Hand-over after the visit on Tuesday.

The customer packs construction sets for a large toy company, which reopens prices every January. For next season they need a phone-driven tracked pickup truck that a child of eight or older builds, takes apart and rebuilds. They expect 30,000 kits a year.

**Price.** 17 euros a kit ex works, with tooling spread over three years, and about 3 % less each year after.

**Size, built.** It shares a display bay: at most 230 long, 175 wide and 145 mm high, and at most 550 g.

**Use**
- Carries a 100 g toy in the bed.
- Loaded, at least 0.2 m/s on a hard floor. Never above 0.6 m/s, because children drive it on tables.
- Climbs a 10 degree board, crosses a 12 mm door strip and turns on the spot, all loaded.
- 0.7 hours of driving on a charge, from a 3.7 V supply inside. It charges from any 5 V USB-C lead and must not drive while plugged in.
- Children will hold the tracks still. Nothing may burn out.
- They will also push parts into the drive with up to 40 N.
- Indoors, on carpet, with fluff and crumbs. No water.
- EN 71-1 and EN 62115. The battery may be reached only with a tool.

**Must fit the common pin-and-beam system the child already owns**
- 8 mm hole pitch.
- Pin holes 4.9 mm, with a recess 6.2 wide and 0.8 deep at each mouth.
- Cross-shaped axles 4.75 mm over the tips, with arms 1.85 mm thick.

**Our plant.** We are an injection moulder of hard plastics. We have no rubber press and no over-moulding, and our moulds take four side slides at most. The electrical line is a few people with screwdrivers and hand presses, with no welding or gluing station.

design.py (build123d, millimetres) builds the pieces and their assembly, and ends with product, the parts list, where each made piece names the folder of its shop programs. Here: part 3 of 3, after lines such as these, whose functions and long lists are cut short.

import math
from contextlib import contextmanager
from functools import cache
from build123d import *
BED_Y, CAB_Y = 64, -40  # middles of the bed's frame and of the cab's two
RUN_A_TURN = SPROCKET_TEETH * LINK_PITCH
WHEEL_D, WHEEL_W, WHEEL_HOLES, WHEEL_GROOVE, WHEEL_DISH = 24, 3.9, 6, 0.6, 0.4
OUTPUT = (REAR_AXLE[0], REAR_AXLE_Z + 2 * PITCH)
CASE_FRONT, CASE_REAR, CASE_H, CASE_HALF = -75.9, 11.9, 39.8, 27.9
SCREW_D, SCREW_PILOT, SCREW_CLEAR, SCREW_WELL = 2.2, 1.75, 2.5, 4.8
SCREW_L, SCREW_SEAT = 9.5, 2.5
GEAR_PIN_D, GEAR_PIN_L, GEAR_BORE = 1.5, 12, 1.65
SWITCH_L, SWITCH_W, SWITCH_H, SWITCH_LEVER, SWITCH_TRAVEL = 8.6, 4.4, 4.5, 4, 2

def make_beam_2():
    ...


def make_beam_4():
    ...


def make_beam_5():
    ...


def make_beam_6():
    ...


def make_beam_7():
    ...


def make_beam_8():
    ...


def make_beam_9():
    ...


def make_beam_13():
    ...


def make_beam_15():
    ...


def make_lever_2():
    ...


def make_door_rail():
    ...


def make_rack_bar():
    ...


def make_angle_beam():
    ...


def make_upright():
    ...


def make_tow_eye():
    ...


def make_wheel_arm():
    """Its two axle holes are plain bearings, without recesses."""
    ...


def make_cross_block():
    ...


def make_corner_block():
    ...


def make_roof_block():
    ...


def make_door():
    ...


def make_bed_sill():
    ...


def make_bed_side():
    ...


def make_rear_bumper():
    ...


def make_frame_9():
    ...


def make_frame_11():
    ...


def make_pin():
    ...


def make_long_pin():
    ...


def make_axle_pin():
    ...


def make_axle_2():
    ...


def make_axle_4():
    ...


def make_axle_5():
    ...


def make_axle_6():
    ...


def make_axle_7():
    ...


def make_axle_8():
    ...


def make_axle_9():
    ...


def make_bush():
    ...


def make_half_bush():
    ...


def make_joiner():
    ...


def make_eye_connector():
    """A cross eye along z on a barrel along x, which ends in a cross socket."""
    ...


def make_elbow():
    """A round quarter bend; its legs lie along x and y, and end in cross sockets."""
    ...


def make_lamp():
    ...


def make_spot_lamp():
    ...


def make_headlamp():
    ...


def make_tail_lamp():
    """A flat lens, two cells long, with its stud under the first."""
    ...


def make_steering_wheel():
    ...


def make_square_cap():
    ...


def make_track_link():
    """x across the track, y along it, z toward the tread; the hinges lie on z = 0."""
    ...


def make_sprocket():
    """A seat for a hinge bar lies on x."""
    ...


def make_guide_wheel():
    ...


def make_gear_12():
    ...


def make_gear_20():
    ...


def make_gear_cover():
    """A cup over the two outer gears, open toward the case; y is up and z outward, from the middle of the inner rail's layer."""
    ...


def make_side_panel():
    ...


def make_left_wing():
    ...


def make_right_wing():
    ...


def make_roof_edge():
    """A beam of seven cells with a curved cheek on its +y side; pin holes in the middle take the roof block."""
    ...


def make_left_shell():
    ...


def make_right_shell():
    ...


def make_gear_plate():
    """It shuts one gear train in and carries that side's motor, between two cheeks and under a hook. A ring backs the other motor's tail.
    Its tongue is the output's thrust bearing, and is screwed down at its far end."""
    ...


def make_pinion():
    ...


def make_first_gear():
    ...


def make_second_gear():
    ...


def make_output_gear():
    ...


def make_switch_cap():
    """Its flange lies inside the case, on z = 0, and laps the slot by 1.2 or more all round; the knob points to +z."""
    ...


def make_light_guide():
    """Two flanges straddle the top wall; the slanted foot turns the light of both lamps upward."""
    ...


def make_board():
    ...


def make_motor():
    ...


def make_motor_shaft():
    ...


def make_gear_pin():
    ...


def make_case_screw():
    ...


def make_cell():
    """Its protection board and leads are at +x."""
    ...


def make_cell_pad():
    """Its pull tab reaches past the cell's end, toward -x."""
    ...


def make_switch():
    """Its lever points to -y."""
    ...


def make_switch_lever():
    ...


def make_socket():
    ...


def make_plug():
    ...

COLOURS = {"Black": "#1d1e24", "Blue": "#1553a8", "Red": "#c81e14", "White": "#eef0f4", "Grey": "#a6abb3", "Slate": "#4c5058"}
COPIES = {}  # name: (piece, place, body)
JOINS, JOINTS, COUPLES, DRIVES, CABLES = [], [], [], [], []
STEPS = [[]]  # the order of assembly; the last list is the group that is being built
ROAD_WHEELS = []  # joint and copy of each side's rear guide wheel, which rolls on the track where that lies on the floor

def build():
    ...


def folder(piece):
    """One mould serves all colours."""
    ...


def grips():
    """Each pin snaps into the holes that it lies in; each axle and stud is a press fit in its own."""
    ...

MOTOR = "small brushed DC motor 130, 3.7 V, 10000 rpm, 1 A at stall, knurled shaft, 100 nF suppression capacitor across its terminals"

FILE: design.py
BOUGHT = {
    "Motor": {"bought": MOTOR, "material": "steel", "finish": "zinc steel", "grams": 16.6},
    "Motor shaft": {"bought": MOTOR, "material": "steel", "finish": "steel", "grams": 0.27},
    "Gear pin": {"bought": f"ISO2338 {GEAR_PIN_D}x{GEAR_PIN_L}"},
    "Case screw": {"bought": f"TAPPING {SCREW_D}x{SCREW_L}"},
    "Cell": {"bought": "lithium polymer pouch cell 603040, 3.7 V, 700 mAh, 5C, with protection board and thermistor", "material": "foil pouch, lithium polymer", "finish": "silver foil", "grams": 15.4},
    "Cell pad": {"bought": "stretch-release foam tape 14 x 24 x 1, with pull tab", "material": "foam", "finish": "black foam", "grams": 0.05},
    "Switch": {"bought": "slide switch SPDT, 8.6 x 4.4, 2 mm travel, lever 4, right angle", "material": "zinc steel", "finish": "zinc steel", "grams": 0.37},
    "Switch lever": {"bought": "slide switch SPDT, 8.6 x 4.4, 2 mm travel, lever 4, right angle", "material": "pom", "finish": "black plastic", "grams": 0.04},
    "Socket": {"bought": "JST PH board socket, 2 ways, 2 A, tinned brass pins", "material": "PA6", "finish": "white plastic", "grams": 0.1},
    "Plug": {"bought": "JST PH crimp plug, 2 ways, 2 A", "material": "PA6", "finish": "white plastic", "grams": 0.1},
}


def material(shape):
    if shape.endswith("lamp") or shape == "light_guide":
        return "PC"
    if shape in ("first_gear", "output_gear", "gear_12"):  # each runs against acetal
        return "PA6"
    if shape.startswith("axle") or shape in ("pin", "long_pin", "track_link", "pinion", "second_gear", "gear_20", "gear_plate"):
        return "acetal (POM)"
    return "FR4" if shape == "board" else "ABS"


def entry(piece):
    colour = piece.split()[0]
    inside = {"Light guide": "clear", "Board": "green", "Switch cap": f"{COLOURS['Red']} plastic"}.get(piece, "white plastic" if "gear" in piece or piece == "Pinion" else f"{COLOURS['Black']} plastic")
    finish = "clear" if colour == "Clear" else f"{COLOURS[colour]} plastic" if colour in COLOURS else inside
    return BOUGHT.get(piece) or {"folder": folder(piece), "material": material(folder(piece)), "finish": finish}


def drive_to(left, right, seconds):
    move = {"roll": RUN_A_TURN * (left + right) / 2}
    for side, turns in (("left", left), ("right", right)):
        move[f"{side} sprocket"] = 360 * turns
        move.update({f"{side} {place} wheel": 360 * turns * RUN_A_TURN / (math.pi * WHEEL_D) for place in ("upper rear", "upper front", "lower front")})
    return {"move": move, "seconds": seconds}


def copies(piece, shape):
    return [place * shape for name, place, _ in COPIES.values() if name == piece]


if __name__ == "__main__":
    build()
    assembly = Compound(children=[
        *copies("Black angle beam", make_angle_beam()),  # Black angle beam
        *copies("Blue axle 2", make_axle_2()),  # Blue axle 2
        *copies("Black axle 4", make_axle_4()),  # Black axle 4
        *copies("Grey axle 4", make_axle_4()),  # Grey axle 4
        *copies("Grey axle 5", make_axle_5()),  # Grey axle 5
        *copies("Black axle 6", make_axle_6()),  # Black axle 6
        *copies("Black axle 7", make_axle_7()),  # Black axle 7
        *copies("Black axle 8", make_axle_8()),  # Black axle 8
        *copies("Black axle 9", make_axle_9()),  # Black axle 9
        *copies("Black axle pin", make_axle_pin()),  # Black axle pin
        *copies("Blue axle pin", make_axle_pin()),  # Blue axle pin
        *copies("Black beam 2", make_beam_2()),  # Black beam 2
        *copies("Blue beam 2", make_beam_2()),  # Blue beam 2
        *copies("Black beam 4", make_beam_4()),  # Black beam 4
        *copies("Black beam 5", make_beam_5()),  # Black beam 5
        *copies("Black beam 6", make_beam_6()),  # Black beam 6
        *copies("Blue beam 6", make_beam_6()),  # Blue beam 6
        *copies("Black beam 7", make_beam_7()),  # Black beam 7
        *copies("Blue beam 7", make_beam_7()),  # Blue beam 7
        *copies("Blue beam 8", make_beam_8()),  # Blue beam 8
        *copies("Black beam 9", make_beam_9()),  # Black beam 9
        *copies("Black beam 13", make_beam_13()),  # Black beam 13
        *copies("Black beam 15", make_beam_15()),  # Black beam 15
        *copies("Blue bed side", make_bed_side()),  # Blue bed side
        *copies("Blue bed sill", make_bed_sill()),  # Blue bed sill
        *copies("Board", make_board()),  # Board
        *copies("Black bush", make_bush()),  # Black bush
        *copies("Slate bush", make_bush()),  # Slate bush
        *copies("Black corner block", make_corner_block()),  # Black corner block
        *copies("Black cross block", make_cross_block()),  # Black cross block
        *copies("Blue door", make_door()),  # Blue door
        *copies("Black door rail", make_door_rail()),  # Black door rail
        *copies("Black elbow", make_elbow()),  # Black elbow
        *copies("Black eye connector", make_eye_connector()),  # Black eye connector
        *copies("First gear", make_first_gear()),  # First gear
        *copies("Black frame 9", make_frame_9()),  # Black frame 9
        *copies("Black frame 11", make_frame_11()),  # Black frame 11
        *copies("Black gear 12", make_gear_12()),  # Black gear 12
        *copies("Black gear 20", make_gear_20()),  # Black gear 20
        *copies("Black gear cover", make_gear_cover()),  # Black gear cover
        *copies("Gear plate", make_gear_plate()),  # Gear plate
        *copies("White guide wheel", make_guide_wheel()),  # White guide wheel
        *copies("Grey half bush", make_half_bush()),  # Grey half bush
        *copies("Clear headlamp", make_headlamp()),  # Clear headlamp
        *copies("Black joiner", make_joiner()),  # Black joiner
        *copies("Blue joiner", make_joiner()),  # Blue joiner
        *copies("Clear lamp", make_lamp()),  # Clear lamp
        *copies("Red lamp", make_lamp()),  # Red lamp
        *copies("Left shell", make_left_shell()),  # Left shell
        *copies("Blue left wing", make_left_wing()),  # Blue left wing
        *copies("Blue lever 2", make_lever_2()),  # Blue lever 2
        *copies("Light guide", make_light_guide()),  # Light guide
        *copies("Black long pin", make_long_pin()),  # Black long pin
        *copies("Blue long pin", make_long_pin()),  # Blue long pin
        *copies("Output gear", make_output_gear()),  # Output gear
        *copies("Black pin", make_pin()),  # Black pin
        *copies("Blue pin", make_pin()),  # Blue pin
        *copies("Grey pin", make_pin()),  # Grey pin
        *copies("Red pin", make_pin()),  # Red pin
        *copies("Pinion", make_pinion()),  # Pinion
        *copies("Black rack bar", make_rack_bar()),  # Black rack bar
        *copies("Black rear bumper", make_rear_bumper()),  # Black rear bumper
        *copies("Right shell", make_right_shell()),  # Right shell
        *copies("Blue right wing", make_right_wing()),  # Blue right wing
        *copies("Grey roof block", make_roof_block()),  # Grey roof block
        *copies("Blue roof edge", make_roof_edge()),  # Blue roof edge
        *copies("Second gear", make_second_gear()),  # Second gear
        *copies("Black side panel", make_side_panel()),  # Black side panel
        *copies("Clear spot lamp", make_spot_lamp()),  # Clear spot lamp
        *copies("Black sprocket", make_sprocket()),  # Black sprocket
        *copies("Grey square cap", make_square_cap()),  # Grey square cap
        *copies("Black steering wheel", make_steering_wheel()),  # Black steering wheel
        *copies("Switch cap", make_switch_cap()),  # Switch cap
        *copies("Clear tail lamp", make_tail_lamp()),  # Clear tail lamp
        *copies("Slate tow eye", make_tow_eye()),  # Slate tow eye
        *copies("Black track link", make_track_link()),  # Black track link
        *copies("Red upright", make_upright()),  # Red upright
        *copies("Black wheel arm", make_wheel_arm()),  # Black wheel arm
        *copies("Case screw", make_case_screw()),  # Case screw
        *copies("Cell", make_cell()),  # Cell
        *copies("Cell pad", make_cell_pad()),  # Cell pad
        *copies("Gear pin", make_gear_pin()),  # Gear pin
        *copies("Motor", make_motor()),  # Motor
        *copies("Motor shaft", make_motor_shaft()),  # Motor shaft
        *copies("Plug", make_plug()),  # Plug
        *copies("Socket", make_socket()),  # Socket
        *copies("Switch", make_switch()),  # Switch
        *copies("Switch lever", make_switch_lever()),  # Switch lever
    ])

    bodies = {"chassis": []}
    for name, (_, _, body) in COPIES.items():
        bodies.setdefault(body, []).append(name)
    product = {
        "name": "Knight Truck, a tracked block-built pickup",
        "yearly": 30000,
        "pieces": {piece: entry(piece) for piece, _, _ in COPIES.values()},
        "bodies": bodies,
        "joins": [*JOINS, *grips()],
        "joints": JOINTS,
        "couples": COUPLES,
        "drives": DRIVES,
        "rolls": {"along": [0, -1, 0], "wheels": ROAD_WHEELS},
        "tools": [{"on": "Left shell-1", "at": [0, BED_Y, OUTPUT[1] + CASE_H / 2], "payload_kg": 0.1}],
        "carries": [{"on": ["Left shell-1", "Right shell-1"], "newtons": 1}],
        # Rails: VBAT, 3.7 V and 2 A from the cell, by two leads to BT1; VM, the same behind the transistor Q1 and the 2 A fuse F1
        # (the slide switch works Q1, and so cuts the drives); 3.0 V and 20 mA from U3 for the Bluetooth controller U1 and its
        # green lamp; VBUS, 5 V and 260 mA from the USB-C socket to the charger U4 and its red lamp. A plugged cable stops the drives.
        # Motors: 0.9 A each at stall, from the two bridges of U2 (1.5 A each), by two leads from J2 (left) and from J3 (right).
        # Each has a shunt, by which the controller stops it after a second over 0.6 A. If that fails, a comparator on the shunt (U5, U6)
        # turns Q1 off, also after a second over 0.6 A, until the slide switch is worked. Each motor has 100 nF across its terminals.
        # The cell's own protection board reads its thermistor.
        # There are no encoders, and no brakes but the bridges, which short the motors.
        "cables": CABLES,
        "order": STEPS[0],
        "show": [
            {"move": {"switch": SWITCH_TRAVEL}, "seconds": 0.4},
            drive_to(3, 3, 1.8),  # ahead
            drive_to(4, 2, 1),
            drive_to(3, 3, 1),
            drive_to(0, 0, 1.8),  # astern
        ],
        "spec": {"size": [156, 205, None], "grams": 485, "volts": 3.7, "run_hours": 0.7},
    }
